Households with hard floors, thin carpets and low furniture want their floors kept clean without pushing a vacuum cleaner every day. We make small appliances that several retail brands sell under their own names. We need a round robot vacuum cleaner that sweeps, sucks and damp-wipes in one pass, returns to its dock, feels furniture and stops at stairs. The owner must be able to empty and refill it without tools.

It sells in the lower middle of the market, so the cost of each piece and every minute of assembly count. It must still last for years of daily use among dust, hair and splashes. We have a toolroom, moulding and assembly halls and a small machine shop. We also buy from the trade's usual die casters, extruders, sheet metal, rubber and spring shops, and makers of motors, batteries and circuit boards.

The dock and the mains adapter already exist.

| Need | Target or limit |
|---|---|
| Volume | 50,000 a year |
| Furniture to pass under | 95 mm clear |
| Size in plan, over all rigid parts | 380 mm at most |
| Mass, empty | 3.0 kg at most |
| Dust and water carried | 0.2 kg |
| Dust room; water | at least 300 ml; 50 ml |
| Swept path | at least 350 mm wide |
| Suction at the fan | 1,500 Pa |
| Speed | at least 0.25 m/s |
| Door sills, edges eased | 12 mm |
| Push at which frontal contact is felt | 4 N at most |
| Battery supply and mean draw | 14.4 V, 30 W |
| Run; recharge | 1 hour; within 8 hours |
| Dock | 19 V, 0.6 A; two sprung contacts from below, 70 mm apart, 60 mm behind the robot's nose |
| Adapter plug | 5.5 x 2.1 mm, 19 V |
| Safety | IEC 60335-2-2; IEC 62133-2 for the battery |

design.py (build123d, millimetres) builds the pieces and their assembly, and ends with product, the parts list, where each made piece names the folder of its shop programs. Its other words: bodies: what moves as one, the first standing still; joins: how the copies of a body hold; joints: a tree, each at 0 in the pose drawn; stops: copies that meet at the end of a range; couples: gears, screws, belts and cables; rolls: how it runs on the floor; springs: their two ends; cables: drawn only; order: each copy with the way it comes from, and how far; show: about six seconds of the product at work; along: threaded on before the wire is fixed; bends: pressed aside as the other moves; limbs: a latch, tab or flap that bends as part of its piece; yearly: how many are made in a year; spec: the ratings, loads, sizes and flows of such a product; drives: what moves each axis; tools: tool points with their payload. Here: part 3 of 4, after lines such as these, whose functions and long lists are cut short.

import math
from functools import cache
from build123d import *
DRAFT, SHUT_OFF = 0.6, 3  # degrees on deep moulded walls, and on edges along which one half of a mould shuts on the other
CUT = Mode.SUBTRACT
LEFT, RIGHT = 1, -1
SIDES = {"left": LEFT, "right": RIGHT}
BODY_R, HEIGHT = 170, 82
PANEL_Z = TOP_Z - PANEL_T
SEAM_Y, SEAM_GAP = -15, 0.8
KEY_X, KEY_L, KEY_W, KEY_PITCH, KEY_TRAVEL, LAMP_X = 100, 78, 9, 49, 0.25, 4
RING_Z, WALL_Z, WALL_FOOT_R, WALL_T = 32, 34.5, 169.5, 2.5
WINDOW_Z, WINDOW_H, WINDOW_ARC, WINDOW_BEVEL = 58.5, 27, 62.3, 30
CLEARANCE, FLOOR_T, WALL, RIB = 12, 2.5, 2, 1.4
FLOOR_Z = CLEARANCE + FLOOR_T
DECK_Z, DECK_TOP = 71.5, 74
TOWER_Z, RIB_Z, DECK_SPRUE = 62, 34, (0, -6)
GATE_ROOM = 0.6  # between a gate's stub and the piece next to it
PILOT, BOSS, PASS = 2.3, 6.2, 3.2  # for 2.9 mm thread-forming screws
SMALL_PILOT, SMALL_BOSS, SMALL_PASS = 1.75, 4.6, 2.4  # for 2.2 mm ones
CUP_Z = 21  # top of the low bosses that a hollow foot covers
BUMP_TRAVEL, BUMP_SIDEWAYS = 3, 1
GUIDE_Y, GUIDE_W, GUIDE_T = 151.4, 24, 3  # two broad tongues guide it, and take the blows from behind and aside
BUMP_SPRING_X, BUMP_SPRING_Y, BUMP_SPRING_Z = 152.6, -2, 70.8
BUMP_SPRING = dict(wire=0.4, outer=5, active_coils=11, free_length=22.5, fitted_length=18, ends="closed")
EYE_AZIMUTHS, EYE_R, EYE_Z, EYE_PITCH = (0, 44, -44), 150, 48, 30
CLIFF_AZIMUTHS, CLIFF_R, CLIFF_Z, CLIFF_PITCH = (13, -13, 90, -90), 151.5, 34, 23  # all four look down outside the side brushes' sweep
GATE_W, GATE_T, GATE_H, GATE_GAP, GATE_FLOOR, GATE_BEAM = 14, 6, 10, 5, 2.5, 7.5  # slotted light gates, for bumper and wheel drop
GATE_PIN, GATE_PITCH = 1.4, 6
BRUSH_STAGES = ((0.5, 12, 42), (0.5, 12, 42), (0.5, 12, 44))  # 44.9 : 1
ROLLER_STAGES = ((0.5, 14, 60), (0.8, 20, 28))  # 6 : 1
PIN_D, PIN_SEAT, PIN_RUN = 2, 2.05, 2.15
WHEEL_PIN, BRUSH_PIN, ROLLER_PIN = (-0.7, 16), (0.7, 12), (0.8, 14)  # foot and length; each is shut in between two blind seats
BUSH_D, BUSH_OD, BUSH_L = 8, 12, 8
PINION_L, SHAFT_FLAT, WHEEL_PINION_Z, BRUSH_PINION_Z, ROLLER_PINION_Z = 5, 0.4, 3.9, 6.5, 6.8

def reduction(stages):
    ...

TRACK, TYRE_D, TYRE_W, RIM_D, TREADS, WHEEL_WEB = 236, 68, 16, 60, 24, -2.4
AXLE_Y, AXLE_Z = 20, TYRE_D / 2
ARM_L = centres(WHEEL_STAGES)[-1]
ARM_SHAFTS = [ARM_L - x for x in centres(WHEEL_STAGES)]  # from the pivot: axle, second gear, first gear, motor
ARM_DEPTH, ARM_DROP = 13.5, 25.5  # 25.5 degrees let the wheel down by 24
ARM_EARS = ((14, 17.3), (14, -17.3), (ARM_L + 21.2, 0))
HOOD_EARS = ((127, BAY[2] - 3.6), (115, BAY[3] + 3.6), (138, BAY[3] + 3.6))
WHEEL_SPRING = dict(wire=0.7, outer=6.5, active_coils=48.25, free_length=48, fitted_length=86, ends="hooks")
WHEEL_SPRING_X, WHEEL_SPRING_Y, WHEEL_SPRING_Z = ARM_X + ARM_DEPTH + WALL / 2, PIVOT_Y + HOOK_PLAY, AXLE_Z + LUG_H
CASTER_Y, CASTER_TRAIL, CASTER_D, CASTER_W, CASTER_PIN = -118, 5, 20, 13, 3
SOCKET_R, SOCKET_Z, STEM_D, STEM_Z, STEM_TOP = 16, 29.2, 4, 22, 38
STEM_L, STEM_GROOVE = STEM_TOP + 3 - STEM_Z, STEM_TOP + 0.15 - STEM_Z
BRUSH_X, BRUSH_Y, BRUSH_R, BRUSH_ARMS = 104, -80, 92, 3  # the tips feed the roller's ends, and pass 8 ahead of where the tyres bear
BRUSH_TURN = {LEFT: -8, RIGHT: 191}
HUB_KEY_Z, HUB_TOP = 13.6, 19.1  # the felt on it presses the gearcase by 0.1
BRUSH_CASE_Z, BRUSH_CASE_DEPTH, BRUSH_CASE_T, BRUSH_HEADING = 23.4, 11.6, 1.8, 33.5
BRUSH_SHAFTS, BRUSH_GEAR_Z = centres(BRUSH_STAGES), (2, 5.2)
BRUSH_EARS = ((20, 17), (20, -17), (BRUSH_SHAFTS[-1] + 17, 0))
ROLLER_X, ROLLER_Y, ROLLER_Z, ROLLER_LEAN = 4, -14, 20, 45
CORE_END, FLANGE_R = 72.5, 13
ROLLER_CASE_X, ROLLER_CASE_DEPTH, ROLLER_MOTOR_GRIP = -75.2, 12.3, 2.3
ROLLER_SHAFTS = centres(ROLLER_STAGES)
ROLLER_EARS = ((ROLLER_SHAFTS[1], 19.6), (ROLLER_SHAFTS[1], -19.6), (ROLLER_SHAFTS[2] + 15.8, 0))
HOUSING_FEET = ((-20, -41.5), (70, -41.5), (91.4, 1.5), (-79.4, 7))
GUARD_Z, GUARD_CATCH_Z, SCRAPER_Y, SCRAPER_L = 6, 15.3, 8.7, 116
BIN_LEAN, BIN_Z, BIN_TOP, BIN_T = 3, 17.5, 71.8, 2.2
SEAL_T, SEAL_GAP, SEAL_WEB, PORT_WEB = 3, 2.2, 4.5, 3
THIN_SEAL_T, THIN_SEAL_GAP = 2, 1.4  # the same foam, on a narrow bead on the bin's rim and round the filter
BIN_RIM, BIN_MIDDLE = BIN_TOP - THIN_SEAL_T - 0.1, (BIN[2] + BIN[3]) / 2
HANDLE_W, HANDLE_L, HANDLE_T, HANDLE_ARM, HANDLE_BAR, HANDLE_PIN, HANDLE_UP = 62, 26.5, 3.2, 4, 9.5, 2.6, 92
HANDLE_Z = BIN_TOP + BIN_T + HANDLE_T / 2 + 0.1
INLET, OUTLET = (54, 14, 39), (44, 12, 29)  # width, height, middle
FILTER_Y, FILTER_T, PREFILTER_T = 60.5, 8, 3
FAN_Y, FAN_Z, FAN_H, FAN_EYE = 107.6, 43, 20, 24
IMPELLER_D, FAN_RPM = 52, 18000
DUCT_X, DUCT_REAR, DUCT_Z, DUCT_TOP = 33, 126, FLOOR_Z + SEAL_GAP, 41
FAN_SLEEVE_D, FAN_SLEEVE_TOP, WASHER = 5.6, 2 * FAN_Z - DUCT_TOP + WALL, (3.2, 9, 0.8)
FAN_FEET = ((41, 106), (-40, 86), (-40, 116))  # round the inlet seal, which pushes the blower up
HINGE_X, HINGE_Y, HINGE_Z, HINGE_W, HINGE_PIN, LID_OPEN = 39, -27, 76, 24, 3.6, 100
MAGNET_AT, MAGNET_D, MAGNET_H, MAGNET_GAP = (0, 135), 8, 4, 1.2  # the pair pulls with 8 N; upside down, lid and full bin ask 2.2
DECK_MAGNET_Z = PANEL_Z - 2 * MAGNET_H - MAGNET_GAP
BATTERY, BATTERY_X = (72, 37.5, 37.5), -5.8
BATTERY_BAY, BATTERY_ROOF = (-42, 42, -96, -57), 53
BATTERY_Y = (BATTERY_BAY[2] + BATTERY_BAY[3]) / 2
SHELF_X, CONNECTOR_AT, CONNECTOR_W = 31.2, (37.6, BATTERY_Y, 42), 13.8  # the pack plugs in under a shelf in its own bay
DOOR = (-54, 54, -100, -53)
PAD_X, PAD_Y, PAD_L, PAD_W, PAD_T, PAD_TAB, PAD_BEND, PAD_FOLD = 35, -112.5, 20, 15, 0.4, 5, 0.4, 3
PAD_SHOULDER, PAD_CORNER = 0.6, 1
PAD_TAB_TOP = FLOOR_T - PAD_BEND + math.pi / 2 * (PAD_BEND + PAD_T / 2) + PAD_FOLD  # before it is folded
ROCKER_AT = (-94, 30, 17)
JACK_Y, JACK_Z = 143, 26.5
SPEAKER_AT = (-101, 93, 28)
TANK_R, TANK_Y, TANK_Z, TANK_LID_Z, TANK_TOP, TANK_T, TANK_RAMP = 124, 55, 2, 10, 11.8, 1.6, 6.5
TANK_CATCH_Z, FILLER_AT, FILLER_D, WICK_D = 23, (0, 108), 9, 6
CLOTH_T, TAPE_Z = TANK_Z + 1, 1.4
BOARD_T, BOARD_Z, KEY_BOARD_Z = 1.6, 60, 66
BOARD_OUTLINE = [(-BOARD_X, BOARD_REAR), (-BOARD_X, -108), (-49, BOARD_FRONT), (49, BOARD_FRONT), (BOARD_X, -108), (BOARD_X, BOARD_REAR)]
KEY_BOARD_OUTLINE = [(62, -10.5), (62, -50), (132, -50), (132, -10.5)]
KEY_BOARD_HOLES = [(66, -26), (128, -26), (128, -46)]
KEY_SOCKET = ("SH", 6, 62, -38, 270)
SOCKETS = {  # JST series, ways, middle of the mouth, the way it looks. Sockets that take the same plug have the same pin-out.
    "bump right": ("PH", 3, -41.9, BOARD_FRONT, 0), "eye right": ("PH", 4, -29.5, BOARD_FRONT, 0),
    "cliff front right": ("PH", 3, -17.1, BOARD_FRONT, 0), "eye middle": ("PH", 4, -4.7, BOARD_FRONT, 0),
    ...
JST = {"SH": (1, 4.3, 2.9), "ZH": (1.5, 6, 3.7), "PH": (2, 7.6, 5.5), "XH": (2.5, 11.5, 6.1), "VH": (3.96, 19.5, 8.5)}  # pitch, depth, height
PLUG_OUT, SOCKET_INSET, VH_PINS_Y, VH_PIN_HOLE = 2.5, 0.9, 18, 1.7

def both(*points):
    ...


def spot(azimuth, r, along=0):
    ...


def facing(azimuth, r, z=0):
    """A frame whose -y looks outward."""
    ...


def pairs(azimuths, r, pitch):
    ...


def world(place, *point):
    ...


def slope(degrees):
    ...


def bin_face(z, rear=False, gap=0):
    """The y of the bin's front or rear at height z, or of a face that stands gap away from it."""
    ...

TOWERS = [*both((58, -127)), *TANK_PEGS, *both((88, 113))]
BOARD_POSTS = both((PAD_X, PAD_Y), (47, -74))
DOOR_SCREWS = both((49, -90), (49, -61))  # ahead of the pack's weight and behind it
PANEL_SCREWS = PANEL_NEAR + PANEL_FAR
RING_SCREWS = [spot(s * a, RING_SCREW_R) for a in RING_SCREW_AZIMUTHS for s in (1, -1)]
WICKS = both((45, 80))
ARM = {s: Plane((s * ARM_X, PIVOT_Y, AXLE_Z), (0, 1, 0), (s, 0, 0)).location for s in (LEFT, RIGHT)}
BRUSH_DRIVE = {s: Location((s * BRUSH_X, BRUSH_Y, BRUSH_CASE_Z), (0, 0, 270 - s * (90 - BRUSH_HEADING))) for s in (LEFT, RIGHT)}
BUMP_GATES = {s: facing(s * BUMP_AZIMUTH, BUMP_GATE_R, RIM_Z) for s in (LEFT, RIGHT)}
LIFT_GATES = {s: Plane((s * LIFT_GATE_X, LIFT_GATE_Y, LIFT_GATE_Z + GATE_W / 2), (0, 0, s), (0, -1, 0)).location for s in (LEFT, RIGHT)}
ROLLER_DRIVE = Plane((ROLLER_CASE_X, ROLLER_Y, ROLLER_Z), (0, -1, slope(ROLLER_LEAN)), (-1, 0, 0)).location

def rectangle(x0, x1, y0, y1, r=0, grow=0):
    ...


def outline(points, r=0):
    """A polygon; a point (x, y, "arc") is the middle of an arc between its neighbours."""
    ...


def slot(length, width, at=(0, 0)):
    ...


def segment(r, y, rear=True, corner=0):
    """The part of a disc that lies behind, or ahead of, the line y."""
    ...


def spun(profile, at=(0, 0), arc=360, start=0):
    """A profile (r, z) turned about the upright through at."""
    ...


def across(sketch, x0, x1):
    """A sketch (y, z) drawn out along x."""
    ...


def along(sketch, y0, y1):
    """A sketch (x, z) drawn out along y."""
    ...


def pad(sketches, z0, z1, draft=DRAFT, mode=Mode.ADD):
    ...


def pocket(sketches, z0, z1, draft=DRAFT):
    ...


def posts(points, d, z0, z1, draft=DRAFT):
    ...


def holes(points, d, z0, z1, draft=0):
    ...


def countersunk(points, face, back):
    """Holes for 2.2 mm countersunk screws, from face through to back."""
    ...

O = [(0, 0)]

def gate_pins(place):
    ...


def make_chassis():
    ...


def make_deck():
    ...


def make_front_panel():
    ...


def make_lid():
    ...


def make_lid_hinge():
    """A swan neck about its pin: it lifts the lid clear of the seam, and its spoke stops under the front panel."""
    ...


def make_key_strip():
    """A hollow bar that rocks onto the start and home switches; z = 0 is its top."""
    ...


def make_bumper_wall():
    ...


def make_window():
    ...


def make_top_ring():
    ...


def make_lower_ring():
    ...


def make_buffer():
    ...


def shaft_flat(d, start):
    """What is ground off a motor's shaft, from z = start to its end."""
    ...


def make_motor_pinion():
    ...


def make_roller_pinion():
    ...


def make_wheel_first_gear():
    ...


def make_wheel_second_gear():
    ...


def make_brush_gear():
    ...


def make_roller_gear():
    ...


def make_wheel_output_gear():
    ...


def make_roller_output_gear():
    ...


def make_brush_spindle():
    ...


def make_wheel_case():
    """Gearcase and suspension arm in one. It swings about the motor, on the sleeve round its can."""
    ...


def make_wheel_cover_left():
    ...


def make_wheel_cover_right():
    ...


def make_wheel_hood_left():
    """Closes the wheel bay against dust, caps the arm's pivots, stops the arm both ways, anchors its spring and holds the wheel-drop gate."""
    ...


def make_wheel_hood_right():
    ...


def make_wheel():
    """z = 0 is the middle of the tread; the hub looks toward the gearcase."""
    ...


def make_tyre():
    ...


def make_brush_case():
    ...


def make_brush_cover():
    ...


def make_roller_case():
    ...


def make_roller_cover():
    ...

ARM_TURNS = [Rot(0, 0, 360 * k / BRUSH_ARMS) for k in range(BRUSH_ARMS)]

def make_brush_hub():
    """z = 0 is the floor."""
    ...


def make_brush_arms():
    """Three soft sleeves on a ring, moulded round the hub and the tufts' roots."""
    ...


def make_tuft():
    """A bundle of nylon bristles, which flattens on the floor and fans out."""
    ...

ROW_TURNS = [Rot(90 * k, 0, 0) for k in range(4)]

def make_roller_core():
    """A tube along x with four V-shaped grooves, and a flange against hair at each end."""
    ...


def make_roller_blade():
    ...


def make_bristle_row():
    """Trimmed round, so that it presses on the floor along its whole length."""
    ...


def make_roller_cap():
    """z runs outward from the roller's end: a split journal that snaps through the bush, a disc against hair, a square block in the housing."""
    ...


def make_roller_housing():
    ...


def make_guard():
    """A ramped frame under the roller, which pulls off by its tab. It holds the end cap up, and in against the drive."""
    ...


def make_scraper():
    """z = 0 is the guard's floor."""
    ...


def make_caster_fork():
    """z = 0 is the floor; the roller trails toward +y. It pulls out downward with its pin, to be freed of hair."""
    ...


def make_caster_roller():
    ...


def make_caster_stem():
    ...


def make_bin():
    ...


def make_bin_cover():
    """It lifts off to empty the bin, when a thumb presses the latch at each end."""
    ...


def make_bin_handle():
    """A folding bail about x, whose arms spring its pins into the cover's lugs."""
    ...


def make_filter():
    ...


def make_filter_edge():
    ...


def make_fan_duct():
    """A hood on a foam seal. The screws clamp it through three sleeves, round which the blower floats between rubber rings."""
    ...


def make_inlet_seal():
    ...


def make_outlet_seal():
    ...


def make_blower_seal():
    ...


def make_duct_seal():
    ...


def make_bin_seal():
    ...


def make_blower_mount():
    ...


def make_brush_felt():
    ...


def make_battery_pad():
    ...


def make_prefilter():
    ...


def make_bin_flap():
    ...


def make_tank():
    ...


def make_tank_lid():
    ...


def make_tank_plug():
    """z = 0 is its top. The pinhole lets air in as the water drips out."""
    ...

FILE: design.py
def make_battery_door():
    with BuildPart() as door:
        pad(rectangle(*DOOR[:3], DOOR[3] + 0.2 - GATE_ROOM, 3.8, -0.2), CLEARANCE, CLEARANCE + WALL, 0)  # gated on its rear edge
        pad(rectangle(BATTERY_X + BATTERY[0] / 2 + 0.3, BATTERY_X + BATTERY[0] / 2 + 1.6, BATTERY_BAY[2] + 3, BATTERY_BAY[3] - 3), CLEARANCE + WALL, CLEARANCE + WALL + 2.9, 0)  # keeps the pack to one side
        countersunk(DOOR_SCREWS, CLEARANCE, CLEARANCE + WALL)
    return door.part


def charging_pad(folded):
    """The pad lies under z = 0; its two tabs stand up through the floor, and are then folded outward."""
    t, r, y, k = PAD_T, PAD_BEND, PAD_L / 2, math.sqrt(0.5)
    inner, outer = [(y, 0), (y + r * k, r - r * k, "arc"), (y + r, r)], [(y + r + t, r), (y + (r + t) * k, r - (r + t) * k, "arc"), (y, -t)]
    c = (y + 2 * r + t, FLOOR_T - r)
    tip = [(y + r, c[1]), (c[0] - (r + t) * k, c[1] + (r + t) * k, "arc"), (c[0], FLOOR_T + t), (c[0] + PAD_FOLD, FLOOR_T + t), (c[0] + PAD_FOLD, FLOOR_T),
           (c[0], FLOOR_T), (c[0] - r * k, c[1] + r * k, "arc"), (y + r + t, c[1])] if folded else [(y + r, PAD_TAB_TOP), (y + r + t, PAD_TAB_TOP)]
    tab = across(outline([*inner, *tip, *outer]), -PAD_TAB / 2, PAD_TAB / 2)
    with BuildPart() as contact:
        pad(rectangle(-PAD_W / 2, PAD_W / 2, PAD_SHOULDER - y, y - PAD_SHOULDER, PAD_CORNER), 0, -t, 0)
        pad(rectangle(-PAD_TAB / 2, PAD_TAB / 2, -y, y), 0, -t, 0)
        add([tab, Rot(0, 0, 180) * tab])
    return contact.part


def make_charging_pad():
    return charging_pad(folded=True)


def bare_board(points, fixings, d):
    with BuildPart() as board:
        pad(outline(points), 0, BOARD_T, 0)
        holes(fixings, d, 0, BOARD_T)
    return board.part


def make_main_board():
    with BuildPart() as board:
        add(bare_board(BOARD_OUTLINE, BOARD_POSTS, PASS))
        holes([world(socket_place(SOCKETS["battery"], 0), k * JST["VH"][0], VH_PINS_Y) for k in (-1, 0, 1)], VH_PIN_HOLE, 0, BOARD_T)
    return board.part


def make_key_board():
    return bare_board(KEY_BOARD_OUTLINE, KEY_BOARD_HOLES, SMALL_PASS)


def coil(spring):
    with BuildPart() as tube:
        posts(O, spring["outer"], 0, spring["fitted_length"], 0)
        holes(O, spring["outer"] - 2 * spring["wire"], 0, spring["fitted_length"])
    return tube.part


def make_wheel_spring():
    return coil(WHEEL_SPRING)


def make_bumper_spring():
    return coil(BUMP_SPRING)


# ======================================================================== bought parts

def cross_recess(top, d):
    pocket([rectangle(-d / 2, d / 2, -0.1 * d, 0.1 * d), rectangle(-0.1 * d, 0.1 * d, -d / 2, d / 2)], top + 0.1, top - 0.45 * d, 0)


def make_screw(d, length, head_d, head_h, pointed=True):
    """Pan head: a thread-forming screw, or ISO 7045."""
    tip = (0.1 * d, 0.8 * d) if pointed else (0.38 * d, 0.12 * d)
    with BuildPart() as screw:
        add(spun([(0, -length), (tip[0], -length), (d / 2, tip[1] - length), (d / 2, 0), (head_d / 2, 0), (head_d / 2, 0.55 * head_h), (0.32 * head_d, head_h), (0, head_h)]))
        cross_recess(head_h, d)
    return screw.part


def make_countersunk_screw():
    with BuildPart() as screw:
        add(spun([(0, -9.5), (0.2, -9.5), (1.1, -7.8), (1.1, -1.1), (2.1, -0.1), (0, -0.1)]))
        cross_recess(-0.1, 1.8)
    return screw.part


def make_dowel(d, length):
    with BuildPart() as dowel:
        posts(O, d, 0, length, 0)
        chamfer(dowel.edges().filter_by(GeomType.CIRCLE), 0.1 * d)
    return dowel.part


def ring(bore, outside, length, edge=0):
    with BuildPart() as part:
        posts(O, outside, 0, length, 0)
        holes(O, bore, 0, length)
        if edge:
            chamfer(part.edges().filter_by(GeomType.CIRCLE), edge)
    return part.part


def make_magnet():
    with BuildPart() as magnet:
        posts(O, MAGNET_D, 0, MAGNET_H, 0)
        chamfer(magnet.edges().filter_by(GeomType.CIRCLE), 0.2)
    return magnet.part


def make_bush():
    return ring(BUSH_D, BUSH_OD, BUSH_L, 0.3)


def make_jack_nut():
    return ring(8, 11, 2)


def make_clip():
    with BuildPart() as clip:
        add(ring(3.2, 7, 0.6))
        pocket(outline([(0, -1.3), (4, -1.5), (4, 1.5), (0, 1.3)]), 0, 0.6, 0)
    return clip.part


def motor_can(d, body, cap, boss, boss_h, shaft, pitch, thread):
    """A brushed motor's can behind z = 0, with its screws along y."""
    with BuildPart() as can:
        posts(O, d, 0, cap - body, 0)
        fillet(can.faces().sort_by(Axis.Z)[-1].edges(), 0.9)
        posts(O, d - 1, cap - body, -body, 0)
        posts(O, boss, 0, boss_h, 0)
        holes(O, shaft + 0.04, boss_h, -3)
        holes([(0, pitch / 2), (0, -pitch / 2)], thread, 0, -5)
    return can.part


def make_wheel_motor():
    """A 370 motor with a Hall board and its socket on the tail."""
    with BuildPart() as motor:
        add(motor_can(24.4, 30.8, 4, 6.4, 1.7, 2, 17, 3))
        pad([rectangle(-1.4, 1.4, y - 0.3, y + 0.3) for y in (9, -9)], -30.8, -32, 0)
        posts(O, 24, -32, -33.4, 0)
        pad(rectangle(-7, 7, 0, 17), -32, -33.4, 0)
        pad([rectangle(-6, 6, 12, 18), rectangle(7, 9, -2, 2), rectangle(-2, 2, -9, -7)], -33.4, -35.8, 0)
        holes(O, 2.04, 0, -34)
    return motor.part


def make_wheel_rotor():
    with BuildPart() as rotor:
        add(make_dowel(2, 45).moved(Pos(0, 0, -35.5)))
        add(shaft_flat(2, WHEEL_PINION_Z), mode=CUT)
        posts(O, 12, -33.9, -35.8, 0)  # magnet disc
    return rotor.part


def terminals(d, body, length):
    pad([rectangle(-0.05 * d, 0.05 * d, y - 0.2, y + 0.2) for y in (0.33 * d, -0.33 * d)], -body, -body - length, 0)
    posts(O, 0.36 * d, -body, -body - length / 2, 0)

def make_brush_motor():
    with BuildPart() as motor:
        add(motor_can(24.4, 18.4, 2.5, 6, 1.2, 2, 17, 2))
        terminals(24.4, 18.4, 2.5)
    return motor.part


def make_roller_motor():
    with BuildPart() as motor:
        add(motor_can(27.7, 37.8, 5.5, 10, 2, 2.3, 16, 2.5))
        terminals(27.7, 37.8, 5)
    return motor.part


def make_motor_shaft(d, length, flat):
    with BuildPart() as shaft:
        add(make_dowel(d, length + 2.9).moved(Pos(0, 0, -2.9)))
        add(shaft_flat(d, flat), mode=CUT)
    return shaft.part


def make_blower():
    """The inlet is below, the spout looks toward +x, and the motor with its driver sits on top."""
    ears = [(x, y - FAN_Y) for x, y in FAN_FEET]
    with BuildPart() as blower:
        pad([Rot(0, 0, math.degrees(math.atan2(y, x))) * slot(32, 10, (math.hypot(x, y) - 11, 0)) for x, y in ears], 0, WALL, 0)
        posts([(0, 2.5)], 62, 0, FAN_H, 0)
        pad(rectangle(0, 39, 13.5, 33.4), 0, FAN_H, 0)
        posts(O, 36, FAN_H, FAN_H + 6, 0)
        pad(rectangle(-24, -16, -6, 6), FAN_H, FAN_H + 5.5, 0)
        holes([(0, 2.5)], 59, 1.5, FAN_H - 1.5)
        pocket(rectangle(0, 40, 15, 31.9), 1.5, FAN_H - 1.5, 0)
        posts(O, FAN_EYE + 12, 0, 2.3, 0)
        holes(O, FAN_EYE, 0, 2.3)
        holes(O, 3.04, FAN_H - 2, FAN_H + 5)
        holes(ears, FAN_SLEEVE_D + 0.8, 0, WALL)
    return blower.part


def make_impeller():
    tip = IMPELLER_D / 2 - 0.2
    vane = outline([spot(0, 11), (*spot(26, 17), "arc"), spot(52, tip), spot(47, tip), (*spot(21.5, 17), "arc"), spot(-5, 11)])
    with BuildPart() as impeller:
        posts(O, IMPELLER_D, FAN_H - 4, FAN_H - 2.5, 0)
        pad([Rot(0, 0, 40 * k) * vane for k in range(9)], 2.5, FAN_H - 4, 0)
        posts(O, 12, FAN_H - 4, FAN_H - 10, 25)
        posts(O, 3, FAN_H - 4, FAN_H + 4.5, 0)
    return impeller.part


def make_light_gate():
    """The beam crosses the slot along x, and the lead leaves toward +y."""
    with BuildPart() as gate:
        pad(rectangle(-GATE_W / 2, GATE_W / 2, -GATE_T / 2, GATE_T / 2, 0.4), 0, GATE_H, 0)
        pocket(rectangle(-GATE_GAP / 2, GATE_GAP / 2, -GATE_T, GATE_T), GATE_FLOOR, GATE_H, 0)
        pocket(rectangle(-GATE_GAP / 2 - 0.6, GATE_GAP / 2 + 0.6, -0.25, 0.25), GATE_BEAM - 0.9, GATE_BEAM + 0.9, 0)
        posts(gate_pins(Pos()), GATE_PIN, 0, -GATE_PIN, 0)
    return gate.part


def make_rocker_housing():
    with BuildPart() as housing:
        pad(rectangle(-7.5, 7.5, -5.25, 5.25, 1), 0, 1.5, 0)
        pad(rectangle(-6.6, 6.6, -4.1, 4.1), 0, -10.5, 0)
        add([along(outline([(s * 6.55, -1.5), (s * 7.3, -2.4), (s * 6.55, -6.8)]), -1.9, 1.9) for s in (1, -1)])
        pocket(rectangle(-5.6, 5.6, -3.4, 3.4), 1.5, -4, 0)
        add(Solid.make_cylinder(0.65, 7.7, Plane((0, -3.85, 0.75), z_dir=(0, 1, 0))), mode=CUT)
        pad([rectangle(x - 0.4, x + 0.4, -1.4, 1.4) for x in (0, 5)], -10.5, -16.5, 0)
    return housing.part


def make_rocker():
    with BuildPart() as rocker:
        add(along(outline([(0, 1.05), (5, 2), (5.4, 0), (5, -2), (-5, -2), (-5.4, 0), (-5, 2)]), -3.25, 3.25))
        add(Solid.make_cylinder(0.6, 7.6, Plane((0, -3.8, 0), z_dir=(0, 1, 0))))
    return rocker.part


def make_jack():  # takes the adapter's 5.5 x 2.1 plug
    with BuildPart() as jack:
        add(spun([(0, -13), (3.25, -13), (3.25, -8), (4, -8), (4, 0), (5, 0), (5, 2), (2.85, 2), (2.85, -7), (1, -7), (1, 0.5), (0, 0.5)]))
    return jack.part


def make_speaker():
    with BuildPart() as speaker:
        add(spun([(0, -5), (6.75, -5), (6.75, -3.2), (11, -3.2), (12.6, -1.1), (14, -1.1), (14, 0), (12, 0), (4.5, -1.8), (0, -0.9)]))
        pad(rectangle(-2.6, 2.6, -10.7, -7.1), -3.2, -4, 0)
    return speaker.part


def make_tact_switch():
    with BuildPart() as body:
        pad(rectangle(-3, 3, -3, 3), 0, 3.5, 0)
        pad([rectangle(-4.5, 4.5, y - 0.35, y + 0.35) for y in (2.25, -2.25)], 0, 0.3, 0)
        holes(O, 3.7, 3.5, 2.2)
    return body.part


def make_tact_button():
    with BuildPart() as button:
        posts(O, 3.5, 2.7, 5, 0)
    return button.part


def make_eye():
    """An infrared emitter and receiver, and the dock's receiver between them; it looks toward -y."""
    with BuildPart() as eye:
        pad(rectangle(-EYE_PITCH / 2 - 3, EYE_PITCH / 2 + 3, -3, 3, 2), 0, 1.5, 0)
        pad(rectangle(-11, 11, -4.5, 4.5, 1), 0, 14, 0)
        pad(rectangle(-5, 5, 0, 4.5), 14, 18, 0)
        add([Solid.make_cylinder(r, 3, Plane((x, -4, WINDOW_Z - EYE_Z - 1), z_dir=(0, -1, 0))) for x, r in ((-7, 2.5), (0, 3), (7, 2.5))])
        holes(both((EYE_PITCH / 2, 0)), SMALL_PASS, 0, 1.5)
    return eye.part


def make_cliff_sensor():
    with BuildPart() as sensor:
        pad(rectangle(-CLIFF_PITCH / 2 - 2.6, CLIFF_PITCH / 2 + 2.6, -3.5, 3.5, 3), 0, 1.5, 0)
        pad(rectangle(-8, 8, -3.5, 3.5, 1), 0, -8.5, 0)
        posts(both((4, 0)), 5, -8.5, -10, 20)
        pad(rectangle(-4, 4, -2.2, 2.2), 1.5, 5, 0)
        holes(both((CLIFF_PITCH / 2, 0)), SMALL_PASS, 0, 1.5)
    return sensor.part


def make_battery():
    """Four 18650 cells in a sleeve, with the protection board at one end."""
    with BuildPart() as pack:
        add(across(rectangle(-BATTERY[1] / 2, BATTERY[1] / 2, 0, BATTERY[2], 9.3), -BATTERY[0] / 2, BATTERY[0] / 2))
    return pack.part


def make_battery_connector():
    """A receptacle that locks into a panel at z = 0, with the pack's plug in it from below."""
    half = CONNECTOR_W / 2
    with BuildPart() as connector:
        pad(rectangle(-2.6, 2.6, -half, half), -13, 7, 0)
        pad(rectangle(-3.5, 3.5, -half - 2, half + 2), 0, -1, 0)
        add([across(outline([(s * (half - 0.1), WALL + 0.05), (s * (half + 0.75), WALL + 0.05), (s * (half - 0.1), 6.5)]), -1.5, 1.5) for s in (1, -1)])
        pad(rectangle(-2.3, 2.3, 0.2 - half, half - 0.2), -13, -20, 0)
        pad(rectangle(-3.6, -2.3, -1.5, 1.5), -9, -19, 0)  # the plug's latch
    return connector.part


def make_socket(series, ways):
    """A side-entry socket with its keyed plug in it; the mouth is at y = 0 and looks toward -y."""
    pitch, depth, high = JST[series]
    half = pitch * (ways + (series != "VH")) / 2
    with BuildPart() as socket:
        pad(rectangle(-half - 0.4 * pitch, half + 0.4 * pitch, 0, depth) if series in ("SH", "ZH", "PH") else rectangle(-half, half, 0, depth), 0, high, 0)
        pad(rectangle(0.3 - half, half - 0.3, -PLUG_OUT, 0), 0.1 * high, 0.9 * high, 0)
        pocket(rectangle(-half / 2, half / 2, 0, depth / 2), high, 0.9 * high, 0)
    return socket.part


def make_wick():
    with BuildPart() as wick:
        posts(O, WICK_D, 0, 3.6, 0)
    return wick.part


def make_cloth():
    with BuildPart() as cloth:
        pad(segment(TANK_R, TANK_Y + TANK_RAMP, corner=6), 0, CLOTH_T, 0)
    return cloth.part


def make_hook_tape():
    front = TANK_Y + TANK_RAMP + 1
    with BuildPart() as tape:
        pad(rectangle(-90, 90, front, front + 12), 0, TANK_Z - TAPE_Z, 0)
        pad(rectangle(-15, 15, front + 12, TANK_R - 6), 0, TANK_Z - TAPE_Z, 0)
    return tape.part


# ======================================================================== where the copies stand

FLIP, UP, DOWN = Rot(180, 0, 0), (0, 0, 1), (0, 0, -1)
TWO = (LEFT, RIGHT)


def at(points, z, flip=False):
    return [Pos(*p[:2], z) * (FLIP if flip else Pos()) for p in points]


def on(place, points, z, flip=False):
    return [place * p for p in at(points, z, flip)]


def toward(place, *direction):
    return tuple(Vector(world(place, *direction)) - place.position)


def brush_train(side):
    """Spindle, lower gear, upper gear and motor, each turned to mesh with the brush as it stands."""
    turn, places = BRUSH_TURN[side] - BRUSH_DRIVE[side].orientation.Z, []
    for x, z, (_, small, large) in zip(BRUSH_SHAFTS, (0, *BRUSH_GEAR_Z, 0), (*reversed(BRUSH_STAGES), BRUSH_STAGES[0])):
        places.append(BRUSH_DRIVE[side] * Location((x, 0, z), (0, 0, turn)))
        turn *= -large / small
    return places


def leaning(z, rear=False, gap=0):
    """A frame on a face that leans like the bin's front or rear, looking toward the bin's middle."""
    return Plane((0, bin_face(z, rear, gap), z), (1, 0, 0), (0, -1 if rear else 1, slope(BIN_LEAN))).location


def socket_place(socket, z):
    return Location((*socket[2:4], z + BOARD_T), (0, 0, socket[4])) * Pos(0, SOCKET_INSET, 0)


def lengthwise(x, y, z):
    return Plane((x, y, z), (1, 0, 0), (0, 1, 0)).location


WHEEL = {s: ARM[s] * Pos(ARM_L, 0, -2 - TYRE_W / 2) for s in TWO}
WHEEL_MOTOR = {s: ARM[s] * Rot(0, 0, 90 - 90 * s) for s in TWO}
BRUSH = {s: Location((s * BRUSH_X, BRUSH_Y, 0), (0, 0, BRUSH_TURN[s])) for s in TWO}
BRUSH_MOTOR = {s: BRUSH_DRIVE[s] * Pos(BRUSH_SHAFTS[3], 0, BRUSH_CASE_DEPTH + BRUSH_CASE_T) * FLIP for s in TWO}
ROLLER = Location((ROLLER_X, ROLLER_Y, ROLLER_Z), (ROLLER_LEAN, 0, 0))
ROLLER_MOTOR = ROLLER_DRIVE * Pos(ROLLER_SHAFTS[2], 0, 0)
SIDEWAYS = Plane.YZ.location
CASTER = Pos(0, CASTER_Y, 0)
CASTER_AXLE = Pos(0, CASTER_Y + CASTER_TRAIL, CASTER_D / 2) * SIDEWAYS
HANDLE = Pos(0, BIN_MIDDLE, HANDLE_Z)
EYES = [facing(a, EYE_R, EYE_Z) for a in EYE_AZIMUTHS]
CLIFFS = [facing(a, CLIFF_R, CLIFF_Z) for a in CLIFF_AZIMUTHS]
ROCKER = Plane(ROCKER_AT, (0, 1, 0), DOWN).location
JACK = Location((0, JACK_Y, JACK_Z), (-90 - DRAFT, 0, 0))
KEYS = at([(KEY_X + s * KEY_PITCH / 2, SEAM_Y) for s in TWO], KEY_BOARD_Z + BOARD_T)
FLAP = leaning(INLET[2] + 2, gap=-BIN_T)
WHEEL_SPRINGS = {s: lengthwise(s * WHEEL_SPRING_X, WHEEL_SPRING_Y, WHEEL_SPRING_Z) for s in TWO}
BUMP_SPRINGS = {s: lengthwise(s * BUMP_SPRING_X, BUMP_SPRING_Y, BUMP_SPRING_Z) for s in TWO}
BRUSH_TOP, ROLLER_TOP = BRUSH_CASE_DEPTH + BRUSH_CASE_T, ROLLER_CASE_DEPTH + WALL


def per_side(label, places):
    return {f"{label} {n}": places(s) for n, s in SIDES.items()}


SMALL_PARTS = {  # piece: {what it is for: places}
    "Screw 2.9x9.5": {**per_side("wheel", lambda s: on(ARM[s], [(ARM_L, 0)], -14.4, True)), **per_side("hood", lambda s: at([(s * x, y) for x, y in HOOD_EARS], AXLE_Z + 2.4)),
                      "roller cover": on(ROLLER_DRIVE, ROLLER_EARS[2:], ROLLER_TOP), "housing": at(HOUSING_FEET, CUP_Z + WALL),
                      "main board": at(BOARD_POSTS, BOARD_Z + BOARD_T), "towers": at(TOWERS, TOWER_Z - WALL, True)},
    "Screw 2.9x16": {"blower": at(FAN_FEET, FAN_SLEEVE_TOP + WASHER[2])},
    "Washer": {"blower washers": at(FAN_FEET, FAN_SLEEVE_TOP)},
    "Blower mount": {"under blower": at(FAN_FEET, DUCT_TOP), "over blower": at(FAN_FEET, FAN_Z + WALL)},
    "Magnet": {"deck magnet": at([MAGNET_AT], DECK_MAGNET_Z), "lid magnet": at([MAGNET_AT], PANEL_Z - MAGNET_H)},
    "Screw 2.9x22": {"roller drive": on(ROLLER_DRIVE, ROLLER_EARS[:2], ROLLER_TOP)},
    "Screw 2.2x6.5": {"eyes": at(pairs(EYE_AZIMUTHS, EYE_R, EYE_PITCH), EYE_Z + 1.5), "cliffs": at(pairs(CLIFF_AZIMUTHS, CLIFF_R, CLIFF_PITCH), CLIFF_Z + 1.5),
                      "panel": at(PANEL_SCREWS, DECK_Z, True), "key board": at(KEY_BOARD_HOLES, KEY_BOARD_Z, True)},
    "Screw 2.2x9.5": {**per_side("brush drive", lambda s: on(BRUSH_DRIVE[s], BRUSH_EARS, BRUSH_TOP)), **per_side("brush", lambda s: on(BRUSH[s], O, 13, True))},
    "Countersunk screw": {**per_side("wheel cover", lambda s: on(ARM[s], ARM_EARS, ARM_DEPTH + WALL)), "lower ring": at(RING_SCREWS, RING_Z, True), "door": at(DOOR_SCREWS, CLEARANCE, True)},
    # The motors' machine screws come with a locking patch.
    "Screw M3x5": per_side("wheel motor", lambda s: on(ARM[s], [(0, 8.5), (0, -8.5)], WALL)),
    "Screw M2x4": per_side("brush motor", lambda s: on(BRUSH_MOTOR[s], [(0, 8.5), (0, -8.5)], BRUSH_CASE_T)),
    "Screw M2.5x5": {"roller motor": on(ROLLER_MOTOR, [(0, 8), (0, -8)], ROLLER_MOTOR_GRIP)},
    "Pin 2x16": per_side("wheel pins", lambda s: on(ARM[s], [(x, 0) for x in ARM_SHAFTS[1:3]], WHEEL_PIN[0])),
    "Pin 2x12": per_side("brush pins", lambda s: on(BRUSH_DRIVE[s], [(x, 0) for x in BRUSH_SHAFTS[1:3]], BRUSH_PIN[0])),
    "Pin 2x14": {"roller pin": on(ROLLER_DRIVE, [(ROLLER_SHAFTS[1], 0)], ROLLER_PIN[0])},
    "Bush": {**per_side("wheel bush", lambda s: on(ARM[s], [(ARM_L, 0)], WALL - BUSH_L)), "drive bush": on(ROLLER_DRIVE, O, WALL - BUSH_L),
             "idle bush": [ROLLER * Pos(CORE_END - BUSH_L, 0, 0) * SIDEWAYS]},
    "Plug SH6": {"key socket": [socket_place(KEY_SOCKET, KEY_BOARD_Z)]},
}
for load, socket in SOCKETS.items():
    SMALL_PARTS.setdefault(f"Plug {socket[0]}{socket[1]}", {})[f"{load} socket"] = [socket_place(socket, BOARD_Z)]


def copies(piece, shape):
    return [p * shape for places in SMALL_PARTS[piece].values() for p in places]


def named(*uses):
    """The copies of the small parts that serve these uses."""
    return [f"{piece}-{k}" for piece, groups in SMALL_PARTS.items() for k, use in enumerate((u for u, places in groups.items() for _ in places), 1) if use in uses]


def each(piece, *numbers):
    return [f"{piece}-{k}" for k in numbers]


if __name__ == "__main__":
    wheel_case, wheel, tyre, wheel_motor, wheel_rotor = make_wheel_case(), make_wheel(), make_tyre(), make_wheel_motor(), make_wheel_rotor()
    motor_pinion, first_gear, second_gear, output = make_motor_pinion(), make_wheel_first_gear(), make_wheel_second_gear(), make_wheel_output_gear()
    brush_case, brush_cover, brush_gear, spindle = make_brush_case(), make_brush_cover(), make_brush_gear(), make_brush_spindle()
    brush_motor, brush_shaft, brush_hub, tuft, felt = make_brush_motor(), make_motor_shaft(2, 7, BRUSH_TOP - BRUSH_PINION_Z - PINION_L), make_brush_hub(), make_tuft(), make_brush_felt()
    hinge, wheel_spring, bumper_spring, blade, bristles = make_lid_hinge(), make_wheel_spring(), make_bumper_spring(), make_roller_blade(), make_bristle_row()
    light_gate, eye, cliff, tact, button = make_light_gate(), make_eye(), make_cliff_sensor(), make_tact_switch(), make_tact_button()
    brush_arms, contact, wick = make_brush_arms(), make_charging_pad(), make_wick()
    assembly = Compound(children=[
        Pos() * make_chassis(),  # Chassis-1
        Pos() * make_deck(),  # Deck-1
        Pos() * make_front_panel(),  # Front panel-1
        Pos() * make_lid(),  # Lid-1
        *[Pos(s * HINGE_X, HINGE_Y, HINGE_Z) * SIDEWAYS * hinge for s in TWO],  # Lid hinge
        Pos(KEY_X, SEAM_Y, HEIGHT) * make_key_strip(),  # Key strip-1
        Pos() * make_bumper_wall(),  # Bumper wall-1
        Pos() * make_window(),  # Window-1
        Pos() * make_top_ring(),  # Top ring-1
        Pos() * make_lower_ring(),  # Lower ring-1
        Pos() * make_buffer(),  # Buffer-1
        *[BUMP_SPRINGS[s] * bumper_spring for s in TWO],  # Bumper spring
        *[ARM[s] * wheel_case for s in TWO],  # Wheel gearcase
        ARM[LEFT] * make_wheel_cover_left(),  # Left gearcase cover-1
        ARM[RIGHT] * make_wheel_cover_right(),  # Right gearcase cover-1
        *[WHEEL_MOTOR[s] * wheel_motor for s in TWO],  # Wheel motor
        *[ARM[s] * wheel_rotor for s in TWO],  # Wheel rotor
        *[ARM[s] * Pos(0, 0, WHEEL_PINION_Z) * motor_pinion for s in TWO],  # Motor pinion
        *[ARM[s] * Pos(ARM_SHAFTS[2], 0, 0) * first_gear for s in TWO],  # Wheel first gear
        *[ARM[s] * Pos(ARM_SHAFTS[1], 0, 0) * second_gear for s in TWO],  # Wheel second gear
        *[ARM[s] * Pos(ARM_L, 0, 0) * output for s in TWO],  # Wheel output gear
        *[WHEEL[s] * wheel for s in TWO],  # Wheel
        *[WHEEL[s] * tyre for s in TWO],  # Tyre
        Pos() * make_wheel_hood_left(),  # Left wheel hood-1
        Pos() * make_wheel_hood_right(),  # Right wheel hood-1
        *[WHEEL_SPRINGS[s] * wheel_spring for s in TWO],  # Wheel spring
        CASTER * make_caster_fork(),  # Caster fork-1
        CASTER * Pos(0, 0, STEM_Z) * make_caster_stem(),  # Caster stem-1
        CASTER * Pos(0, 0, STEM_Z + STEM_GROOVE + 0.02) * make_clip(),  # Caster clip-1
        CASTER_AXLE * make_caster_roller(),  # Caster roller-1
        CASTER_AXLE * Pos(0, 0, -9) * make_dowel(CASTER_PIN, 18),  # Caster axle-1
        *[BRUSH_DRIVE[s] * brush_case for s in TWO],  # Brush gearcase
        *[BRUSH_DRIVE[s] * brush_cover for s in TWO],  # Brush gearcase cover
        *[BRUSH_MOTOR[s] * brush_motor for s in TWO],  # Brush motor
        *[brush_train(s)[3] * Pos(0, 0, BRUSH_TOP) * FLIP * brush_shaft for s in TWO],  # Brush motor shaft
        *[brush_train(s)[3] * Pos(0, 0, BRUSH_PINION_Z + PINION_L) * FLIP * motor_pinion for s in TWO],  # Motor pinion
        *[p * brush_gear for s in TWO for p in brush_train(s)[1:3]],  # Brush gear
        *[brush_train(s)[0] * spindle for s in TWO],  # Brush spindle
        *[BRUSH[s] * brush_hub for s in TWO],  # Brush hub
        *[BRUSH[s] * brush_arms for s in TWO],  # Brush arms
        *[BRUSH[s] * turn * tuft for s in TWO for turn in ARM_TURNS],  # Tuft
        *[BRUSH[s] * Pos(0, 0, HUB_TOP) * felt for s in TWO],  # Brush felt
        Pos() * make_roller_housing(),  # Roller housing-1
        ROLLER_DRIVE * make_roller_case(),  # Roller gearcase-1
        ROLLER_DRIVE * make_roller_cover(),  # Roller gearcase cover-1
        ROLLER_MOTOR * make_roller_motor(),  # Roller motor-1
        ROLLER_MOTOR * make_motor_shaft(2.3, 12, ROLLER_PINION_Z),  # Roller motor shaft-1
        ROLLER_MOTOR * Pos(0, 0, ROLLER_PINION_Z) * make_roller_pinion(),  # Roller pinion-1
        ROLLER_DRIVE * Pos(ROLLER_SHAFTS[1], 0, 0) * make_roller_gear(),  # Roller gear-1
        ROLLER_DRIVE * make_roller_output_gear(),  # Roller output gear-1
        ROLLER * make_roller_core(),  # Roller core-1
        *[ROLLER * turn * bristles for turn in ROW_TURNS[::2]],  # Bristle row
        *[ROLLER * turn * blade for turn in ROW_TURNS[1::2]],  # Roller blade
        Pos(ROLLER_X + CORE_END, ROLLER_Y, ROLLER_Z) * SIDEWAYS * make_roller_cap(),  # Roller cap-1
        Pos() * make_guard(),  # Roller guard-1
        Pos(0, SCRAPER_Y, GUARD_Z + WALL) * make_scraper(),  # Scraper-1
        leaning(INLET[2], gap=SEAL_GAP) * make_inlet_seal(),  # Inlet seal-1
        Pos() * make_bin(),  # Bin-1
        Pos() * make_bin_cover(),  # Bin cover-1
        HANDLE * make_bin_handle(),  # Bin handle-1
        Pos(0, BIN_MIDDLE, BIN_TOP - THIN_SEAL_T) * make_bin_seal(),  # Bin seal-1
        FLAP * make_bin_flap(),  # Bin flap-1
        Pos(0, FILTER_Y, BIN_Z + BIN_T) * Plane.XZ.location * make_prefilter(),  # Prefilter-1
        Pos(0, FILTER_Y, BIN_Z + BIN_T) * make_filter(),  # Filter-1
        Pos(0, FILTER_Y, BIN_Z + BIN_T) * make_filter_edge(),  # Filter edge-1
        leaning(OUTLET[2], True, SEAL_GAP) * make_outlet_seal(),  # Outlet seal-1
        Pos() * make_fan_duct(),  # Fan duct-1
        Pos(0, FAN_Y, DUCT_TOP) * make_blower_seal(),  # Blower seal-1
        Pos(0, 0, FLOOR_Z) * make_duct_seal(),  # Duct seal-1
        *copies("Blower mount", make_blower_mount()),  # Blower mount
        *copies("Washer", ring(*WASHER)),  # Washer
        *copies("Magnet", make_magnet()),  # Magnet
        Pos(0, FAN_Y, FAN_Z) * make_blower(),  # Blower-1
        Pos(0, FAN_Y, FAN_Z) * make_impeller(),  # Impeller-1
        Pos() * make_tank(),  # Tank-1
        Pos() * make_tank_lid(),  # Tank lid-1
        Pos(*FILLER_AT, TANK_TOP) * make_tank_plug(),  # Tank plug-1
        *[p * wick for p in at(WICKS, TAPE_Z)],  # Wick
        Pos(0, 0, TAPE_Z) * make_hook_tape(),  # Hook tape-1
        Pos() * make_cloth(),  # Mop cloth-1
        Pos(BATTERY_X, BATTERY_Y, CLEARANCE + WALL) * make_battery(),  # Battery-1
        Pos(BATTERY_X, BATTERY_Y, BATTERY_ROOF - 2) * make_battery_pad(),  # Battery pad-1
        Pos(*CONNECTOR_AT) * make_battery_connector(),  # Battery connector-1
        Pos() * make_battery_door(),  # Battery door-1
        *[Location((s * PAD_X, PAD_Y, CLEARANCE), (0, 0, 90)) * contact for s in TWO],  # Charging pad
        ROCKER * make_rocker_housing(),  # Power switch-1
        ROCKER * Location((0, 0, 0.75), (0, -11, 0)) * make_rocker(),  # Power switch rocker-1
        JACK * make_jack(),  # Charging jack-1
        JACK * Pos(0, 0, -2 * WALL) * make_jack_nut(),  # Jack nut-1
        Pos(*SPEAKER_AT) * FLIP * make_speaker(),  # Speaker-1
        Pos(0, 0, BOARD_Z) * make_main_board(),  # Main board-1
        Pos(0, 0, KEY_BOARD_Z) * make_key_board(),  # Key board-1
        *[p * tact for p in KEYS],  # Key switch
        *[p * button for p in KEYS],  # Key switch button
        *[gates[s] * light_gate for gates in (BUMP_GATES, LIFT_GATES) for s in TWO],  # Light gate
        *[p * eye for p in EYES],  # Obstacle sensor
        *[p * cliff for p in CLIFFS],  # Cliff sensor
        *copies("Plug PH2", make_socket("PH", 2)),  # Plug PH2
        *copies("Plug PH3", make_socket("PH", 3)),  # Plug PH3
        *copies("Plug PH4", make_socket("PH", 4)),  # Plug PH4
        *copies("Plug PH5", make_socket("PH", 5)),  # Plug PH5
        *copies("Plug PH6", make_socket("PH", 6)),  # Plug PH6
        *copies("Plug XH2", make_socket("XH", 2)),  # Plug XH2
        *copies("Plug VH3", make_socket("VH", 3)),  # Plug VH3
        *copies("Plug ZH2", make_socket("ZH", 2)),  # Plug ZH2
        *copies("Plug SH2", make_socket("SH", 2)),  # Plug SH2
        *copies("Plug SH3", make_socket("SH", 3)),  # Plug SH3
        *copies("Plug SH6", make_socket("SH", 6)),  # Plug SH6
        *copies("Bush", make_bush()),  # Bush
        *copies("Pin 2x16", make_dowel(PIN_D, WHEEL_PIN[1])),  # Pin 2x16
        *copies("Pin 2x14", make_dowel(PIN_D, ROLLER_PIN[1])),  # Pin 2x14
        *copies("Pin 2x12", make_dowel(PIN_D, BRUSH_PIN[1])),  # Pin 2x12
        *copies("Screw 2.9x9.5", make_screw(2.9, 9.5, 5.5, 2.4)),  # Screw 2.9x9.5
        *copies("Screw 2.9x16", make_screw(2.9, 16, 5.5, 2.4)),  # Screw 2.9x16
        *copies("Screw 2.9x22", make_screw(2.9, 22, 5.5, 2.4)),  # Screw 2.9x22
        *copies("Screw 2.2x6.5", make_screw(2.2, 6.5, 4.2, 1.8)),  # Screw 2.2x6.5
        *copies("Screw 2.2x9.5", make_screw(2.2, 9.5, 4.2, 1.8)),  # Screw 2.2x9.5
        *copies("Countersunk screw", make_countersunk_screw()),  # Countersunk screw
        *copies("Screw M3x5", make_screw(3, 5, 5.6, 2.4, False)),  # Screw M3x5
        *copies("Screw M2.5x5", make_screw(2.5, 5, 5, 2.1, False)),  # Screw M2.5x5
        *copies("Screw M2x4", make_screw(2, 4, 4, 1.6, False)),  # Screw M2x4
    ])


# ======================================================================== product

def made(folder, material, finish, **more):
    return {"folder": folder, "material": material, "finish": finish, **more}


def bought(name, material, finish, grams, **more):
    return {"bought": name, "material": material, "finish": finish, "grams": grams, **more}


def tapped(d, pitch, apart, depth=3):
    return [{"male": False, "d": d, "pitch": pitch, "from": [0, y, 0], "to": [0, y, -depth]} for y in (apart / 2, -apart / 2)]


WHITE, DARK, BLACK, NATURAL, GREY = "#f4f4f2 plastic", "#2b2b2d plastic", "black plastic", "#ebe6d6 plastic", "#8c8c8c plastic"
WHEEL_MOTOR_NAME = "brushed DC motor 370, 12 V, 5600 rpm, 3.5 mN m, D-cut shaft, with Hall encoder"
BRUSH_MOTOR_NAME = "brushed DC motor 310, 12 V, 7500 rpm, 0.9 mN m, D-cut shaft"
ROLLER_MOTOR_NAME = "brushed DC motor 385, 12 V, 9500 rpm, 8 mN m, D-cut shaft"
BLOWER_NAME = f"brushless blower motor, centrifugal, 14.4 V 15 W, {FAN_RPM} rpm, 1500 Pa, ball bearings, with driver and speed output"
ROCKER_NAME = "snap-in rocker switch, type KCD11, on-off, 3 A"
TACT_NAME = "tactile switch 6 x 6 x 5, surface mount, 1.6 N"
FILTER_NAME = "pleated filter cassette 146 x 46 x 8, with its foam edge"
MOP_NAME = "microfibre mop cloth with its self-adhesive hook tape"

pieces = {
    "Chassis": made("chassis", "PC-ABS V0", DARK), "Deck": made("deck", "PC-ABS V0", WHITE),
    "Front panel": made("front_panel", "PC-ABS", WHITE), "Lid": made("lid", "PC-ABS", WHITE), "Lid hinge": made("lid_hinge", "PC", WHITE),
    "Key strip": made("key_strip", "ABS", "chrome"),
    "Bumper wall": made("bumper_wall", "PC-ABS", WHITE), "Window": made("window", "PC", "#101012 plastic"),  # passes infrared
    "Top ring": made("top_ring", "PC-ABS", WHITE), "Lower ring": made("lower_ring", "PC-ABS", WHITE), "Buffer": made("buffer", "TPE", "#a5a29e plastic"),
    "Bumper spring": made("bumper_spring", "stainless steel 304", "stainless steel"), "Wheel spring": made("wheel_spring", "spring steel", "zinc steel"),
    "Wheel gearcase": made("wheel_case", "PA6-GF30", BLACK),
    "Left gearcase cover": made("wheel_cover_left", "PA6-GF30", BLACK), "Right gearcase cover": made("wheel_cover_right", "PA6-GF30", BLACK),
    "Motor pinion": made("motor_pinion", "acetal (POM)", WHITE), "Wheel first gear": made("wheel_first_gear", "PA6", NATURAL),
    "Wheel second gear": made("wheel_second_gear", "acetal (POM)", WHITE), "Wheel output gear": made("wheel_output_gear", "PA6", NATURAL),
    "Wheel": made("wheel", "PC-ABS", GREY), "Tyre": made("tyre", "TPE", "black rubber"),
    "Left wheel hood": made("wheel_hood_left", "PC-ABS", DARK), "Right wheel hood": made("wheel_hood_right", "PC-ABS", DARK),
    "Caster fork": made("caster_fork", "acetal (POM)", BLACK), "Caster roller": made("caster_roller", "PA6", GREY),
    "Caster stem": made("caster_stem", "cold-heading steel C10C", "zinc steel"),
    "Brush gearcase": made("brush_case", "PA6-GF30", BLACK), "Brush gearcase cover": made("brush_cover", "PA6-GF30", BLACK),
    "Brush gear": made("brush_gear", "PA6", NATURAL), "Brush spindle": made("brush_spindle", "acetal (POM)", WHITE),
    "Brush hub": made("brush_hub", "acetal (POM)", "#d9d7d4 plastic"), "Brush arms": made("brush_arms", "TPE", "#d9d7d4 plastic"),
    "Brush felt": made("brush_felt", "felt", "grey felt"),
    "Roller housing": made("roller_housing", "PC-ABS", DARK),
    "Roller gearcase": made("roller_case", "PA6-GF30", BLACK), "Roller gearcase cover": made("roller_cover", "PA6-GF30", BLACK),
    "Roller pinion": made("roller_pinion", "acetal (POM)", WHITE), "Roller gear": made("roller_gear", "PA6", NATURAL),
    "Roller output gear": made("roller_output_gear", "acetal (POM)", WHITE),
    "Roller core": made("roller_core", "PA6-GF30", GREY), "Roller blade": made("roller_blade", "TPE", "#e08a1e plastic"),

    "Roller cap": made("roller_cap", "acetal (POM)", GREY), "Roller guard": made("guard", "PC-ABS", GREY), "Scraper": made("scraper", "TPE", "black rubber"),
    "Bin": made("bin", "PC", "clear"), "Bin cover": made("bin_cover", "PC", "clear"), "Bin handle": made("bin_handle", "PC-ABS", GREY),
    "Bin flap": made("bin_flap", "rubber", "black rubber", flexible=True),
    "Prefilter": made("prefilter", "foam", "black foam"), "Fan duct": made("fan_duct", "PC-ABS", DARK),
    "Inlet seal": made("inlet_seal", "foam", "black foam"), "Outlet seal": made("outlet_seal", "foam", "black foam"),
    "Blower seal": made("blower_seal", "foam", "black foam"), "Blower mount": made("blower_mount", "rubber EPDM", "black rubber"),
    "Duct seal": made("duct_seal", "foam", "black foam"), "Bin seal": made("bin_seal", "foam", "black foam"),
    "Tank": made("tank", "PC", GREY), "Tank lid": made("tank_lid", "PC", GREY), "Tank plug": made("tank_plug", "silicone", "grey rubber"),
    "Battery door": made("battery_door", "PC-ABS V0", DARK), "Battery pad": made("battery_pad", "foam", "black foam"),
    "Charging pad": made("charging_pad", "brass C260", "nickel", set=True),
    "Main board": made("main_board", "FR4", "green"), "Key board": made("key_board", "FR4", "green"),
    "Wheel motor": bought(WHEEL_MOTOR_NAME, "steel", "zinc steel", 54, threads=tapped(3, 0.5, 17, 3.5)), "Wheel rotor": bought(WHEEL_MOTOR_NAME, "steel", "blackened steel", 3),
    "Brush motor": bought(BRUSH_MOTOR_NAME, "steel", "zinc steel", 28, threads=tapped(2, 0.4, 17)), "Brush motor shaft": bought(BRUSH_MOTOR_NAME, "steel", "steel", 0.25),
    "Roller motor": bought(ROLLER_MOTOR_NAME, "steel", "zinc steel", 75.2, threads=tapped(2.5, 0.45, 16)), "Roller motor shaft": bought(ROLLER_MOTOR_NAME, "steel", "steel", 0.48),
    "Blower": bought(BLOWER_NAME, "pbt", BLACK, 105), "Impeller": bought(BLOWER_NAME, "pbt", NATURAL, 20),
    "Battery": bought("lithium-ion pack 14.4 V 2600 mAh, four 18650 cells, with protection board and thermistor", "cells in a PVC sleeve", "#1f56c4 plastic", 200),
    "Battery connector": bought("wire-to-wire connector, 4.2 mm pitch, 3 ways in a row, 9 A, panel lock, with its plug", "pa66", BLACK, 3),
    "Filter": bought(FILTER_NAME, "paper", "white", 14), "Filter edge": bought(FILTER_NAME, "foam", "black foam", 0.4),
    "Tuft": bought("nylon bristle tuft, 0.2 mm filaments, 77 long", "nylon bristles", "black plastic", 0.6, flexible=True),
    "Bristle row": bought("nylon strip brush 140 x 13.5", "nylon bristles", "black plastic", 2, flexible=True),
    # The wicks carry water from the tank to the cloth.
    "Wick": bought("felt wick 6 x 3.6", "felt", "white felt", 0.03),
    "Mop cloth": bought(MOP_NAME, "fabric", "grey fabric", 7), "Hook tape": bought(MOP_NAME, "fabric", "black fabric", 1),
    "Light gate": bought("slotted photo-interrupter, 5 mm gap, 3.3 V, with its resistor and lead", "PC", BLACK, 0.9),
    "Power switch": bought(ROCKER_NAME, "pa66", BLACK, 1.4), "Power switch rocker": bought(ROCKER_NAME, "pa66", "red plastic", 0.5),
    "Key switch": bought(TACT_NAME, "pa6", BLACK, 0.25), "Key switch button": bought(TACT_NAME, "pom", GREY, 0.034),
    "Charging jack": {"bought": "JACK 5.5x2.1"},
    "Jack nut": bought("round panel nut M8 x 1", "brass", "nickel", 0.7, threads=[{"male": False, "d": 8, "pitch": 1, "from": [0, 0, 0], "to": [0, 0, 2]}]),
    "Speaker": bought("flat loudspeaker, 28 mm, 8 ohm, 0.5 W", "zinc steel", "zinc steel", 5.5),
    "Obstacle sensor": bought("infrared obstacle sensor with 38 kHz dock receiver, 3.3 V", "ABS", BLACK, 4),
    "Cliff sensor": bought("infrared cliff sensor, 3.3 V", "ABS", BLACK, 2),
    # Each socket is drawn in one with its plug
    **{name: bought(f"JST {name[5:7]} socket, {name[7]} ways, side entry, with its plug", "pa66", NATURAL, round(0.06 * JST[name[5:7]][0] ** 2 * int(name[7]), 2)) for name in SMALL_PARTS if name.startswith("Plug")},
    "Bush": bought("sintered bronze bush 8 x 12 x 8", "sintered bronze SINT-A50, oil-soaked", "bronze, brass-coloured", 3.3),
    "Caster axle": bought("knurled pin 3 x 18, straight knurl 3.2 in its middle", "steel", "zinc steel", 1),  # its knurl, which bites into the roller, is drawn plain
    "Caster clip": {"bought": "DIN6799 3.2"}, "Magnet": {"bought": f"MAGNET {MAGNET_D}x{MAGNET_H}"},
    "Washer": bought("large or penny washer ISO7093 M3, 9 x 0.8, zinc steel", "steel", "zinc steel", 0.35),
    **{name: {"bought": "ISO2338 " + name[4:]} for name in SMALL_PARTS if name.startswith("Pin")},
    **{name: {"bought": ("ISO7045 " if "M" in name else "TAPPING ") + name[6:]} for name in SMALL_PARTS if name.startswith("Screw")},
    "Countersunk screw": bought("countersunk thread-forming screw 2.2 x 9.5", "steel", "zinc steel", 0.25, threads=[{"male": True, "d": 2.2, "pitch": -0.99, "from": [0, 0, -1.1], "to": [0, 0, -9.5]}]),
}

bodies = {
    "frame": ["Chassis-1"],
    "bumper": ["Bumper wall-1", "Window-1", "Top ring-1", "Lower ring-1", "Buffer-1", *named("lower ring")],
    "lid": ["Lid-1", "Lid hinge-1", "Lid hinge-2", *named("lid magnet")],
    "bin": ["Bin-1", "Bin cover-1", "Bin seal-1", "Bin flap-1", "Prefilter-1", "Filter-1", "Filter edge-1"], "bin handle": ["Bin handle-1"],
    "keys": ["Key strip-1", "Key switch button-1", "Key switch button-2"],
    "power switch": ["Power switch rocker-1"],
    "caster": ["Caster fork-1", "Caster stem-1", "Caster clip-1"], "caster roller": ["Caster roller-1", "Caster axle-1"],
    "roller": ["Roller core-1", "Roller output gear-1", *each("Bristle row", 1, 2), *each("Roller blade", 1, 2), *named("idle bush")],
    "roller gear": ["Roller gear-1"], "roller rotor": ["Roller motor shaft-1", "Roller pinion-1"], "fan": ["Impeller-1"],
}


def hinge_at(name, parent, place, direction=UP, **more):
    return {"name": name, "type": "hinge", "on": parent, "moves": name, "at": world(place, 0, 0, 0), "axis": toward(place, *direction), **more}


def slide_at(name, point, direction, travel, **more):
    return {"name": name, "type": "slide", "on": "frame", "moves": name, "at": point, "axis": direction, "range": [0, travel], **more}


def train(names, gears, stages):
    """Couples from the output back to the motor: each shaft follows the slower one before it."""
    return [{"follows": names[k + 1], "drive": names[k], "ratio": -large / small, "between": [gears[k + 1], gears[k]]} for k, (_, small, large) in enumerate(reversed(stages))]


def drive(joint, by, stages, rated, stall, rpm):
    """Motor torques in N m, through spur stages that each pass 92%."""
    gain = reduction(stages) * 0.92 ** len(stages)
    return {"joint": joint, "by": by, "rated": round(rated * gain, 3), "peak": round(stall * gain, 3), "speed": round(6 * rpm / reduction(stages))}


def put(names, way=UP, travel=40, **more):
    return {"put": [names] if isinstance(names, str) else names, "from": way, "travel": travel, **more}


def group(name, first, *steps):
    return {"group": name, "steps": [{"put": [first] if isinstance(first, str) else first}, *steps]}


joints = [
    slide_at("bumper", (0, -GUIDE_Y, DECK_TOP), (0, 1, 0), BUMP_TRAVEL),  # a glancing blow also shifts it 1 mm aside
    hinge_at("lid", "frame", Pos(0, HINGE_Y, HINGE_Z), (1, 0, 0), range=[0, LID_OPEN]),  # the magnets hold it shut, and its weight holds it open
    slide_at("bin", (0, 42, BIN_Z), UP, 62, comes_out=True, after={"lid": LID_OPEN}, holds_by="hand"),
    hinge_at("bin handle", "bin", HANDLE, (-1, 0, 0), range=[0, HANDLE_UP], after={"lid": LID_OPEN}),  # it lies flat, or leans just past upright
    slide_at("keys", (KEY_X, SEAM_Y, DECK_TOP), DOWN, KEY_TRAVEL, holds_by=["Key switch button-1", "Key switch-1"]),  # a finger rocks it onto one key at a time
    hinge_at("power switch", "frame", ROCKER * Pos(0, 0, 0.75), (0, 1, 0), range=[0, 22], holds_by=["Power switch rocker-1", "Power switch-1"]),
    hinge_at("caster", "frame", CASTER * Pos(0, 0, SOCKET_Z)), hinge_at("caster roller", "caster", CASTER_AXLE),
    # The roller turns as the wheels do: it throws the dirt back against the scraper and up the throat.
    *[hinge_at(name, "frame", ROLLER_DRIVE * Pos(x, 0, 0), DOWN) for name, x in zip(("roller", "roller gear", "roller rotor"), ROLLER_SHAFTS)],
    hinge_at("fan", "frame", Pos(0, FAN_Y, FAN_Z + FAN_H), DOWN),
]
stops = [{"joint": "bumper", "at": 0, "between": ["Top ring-1", "Deck-1"]}, {"joint": "bumper", "at": BUMP_TRAVEL, "between": ["Bumper wall-1", "Chassis-1"]}]
stops += [{"joint": "lid", "at": 0, "between": ["Lid-1", "Deck-1"]}, {"joint": "lid", "at": LID_OPEN, "between": ["Lid hinge-1", "Front panel-1"]},
          {"joint": "bin", "at": 0, "between": ["Bin-1", "Chassis-1"]}, *[{"joint": "bin handle", "at": end, "between": ["Bin handle-1", "Bin cover-1"]} for end in (0, HANDLE_UP)]]
couples = train(["roller", "roller gear", "roller rotor"], ["Roller output gear-1", "Roller gear-1", "Roller pinion-1"], ROLLER_STAGES)
drives = [drive("roller", ["Roller motor-1", "Roller motor shaft-1"], ROLLER_STAGES, 0.008, 0.022, 8200),  # its peak is what the 2 A cut-out allows
          drive("fan", ["Blower-1", "Impeller-1"], (), 0.006, 0.014, FAN_RPM)]
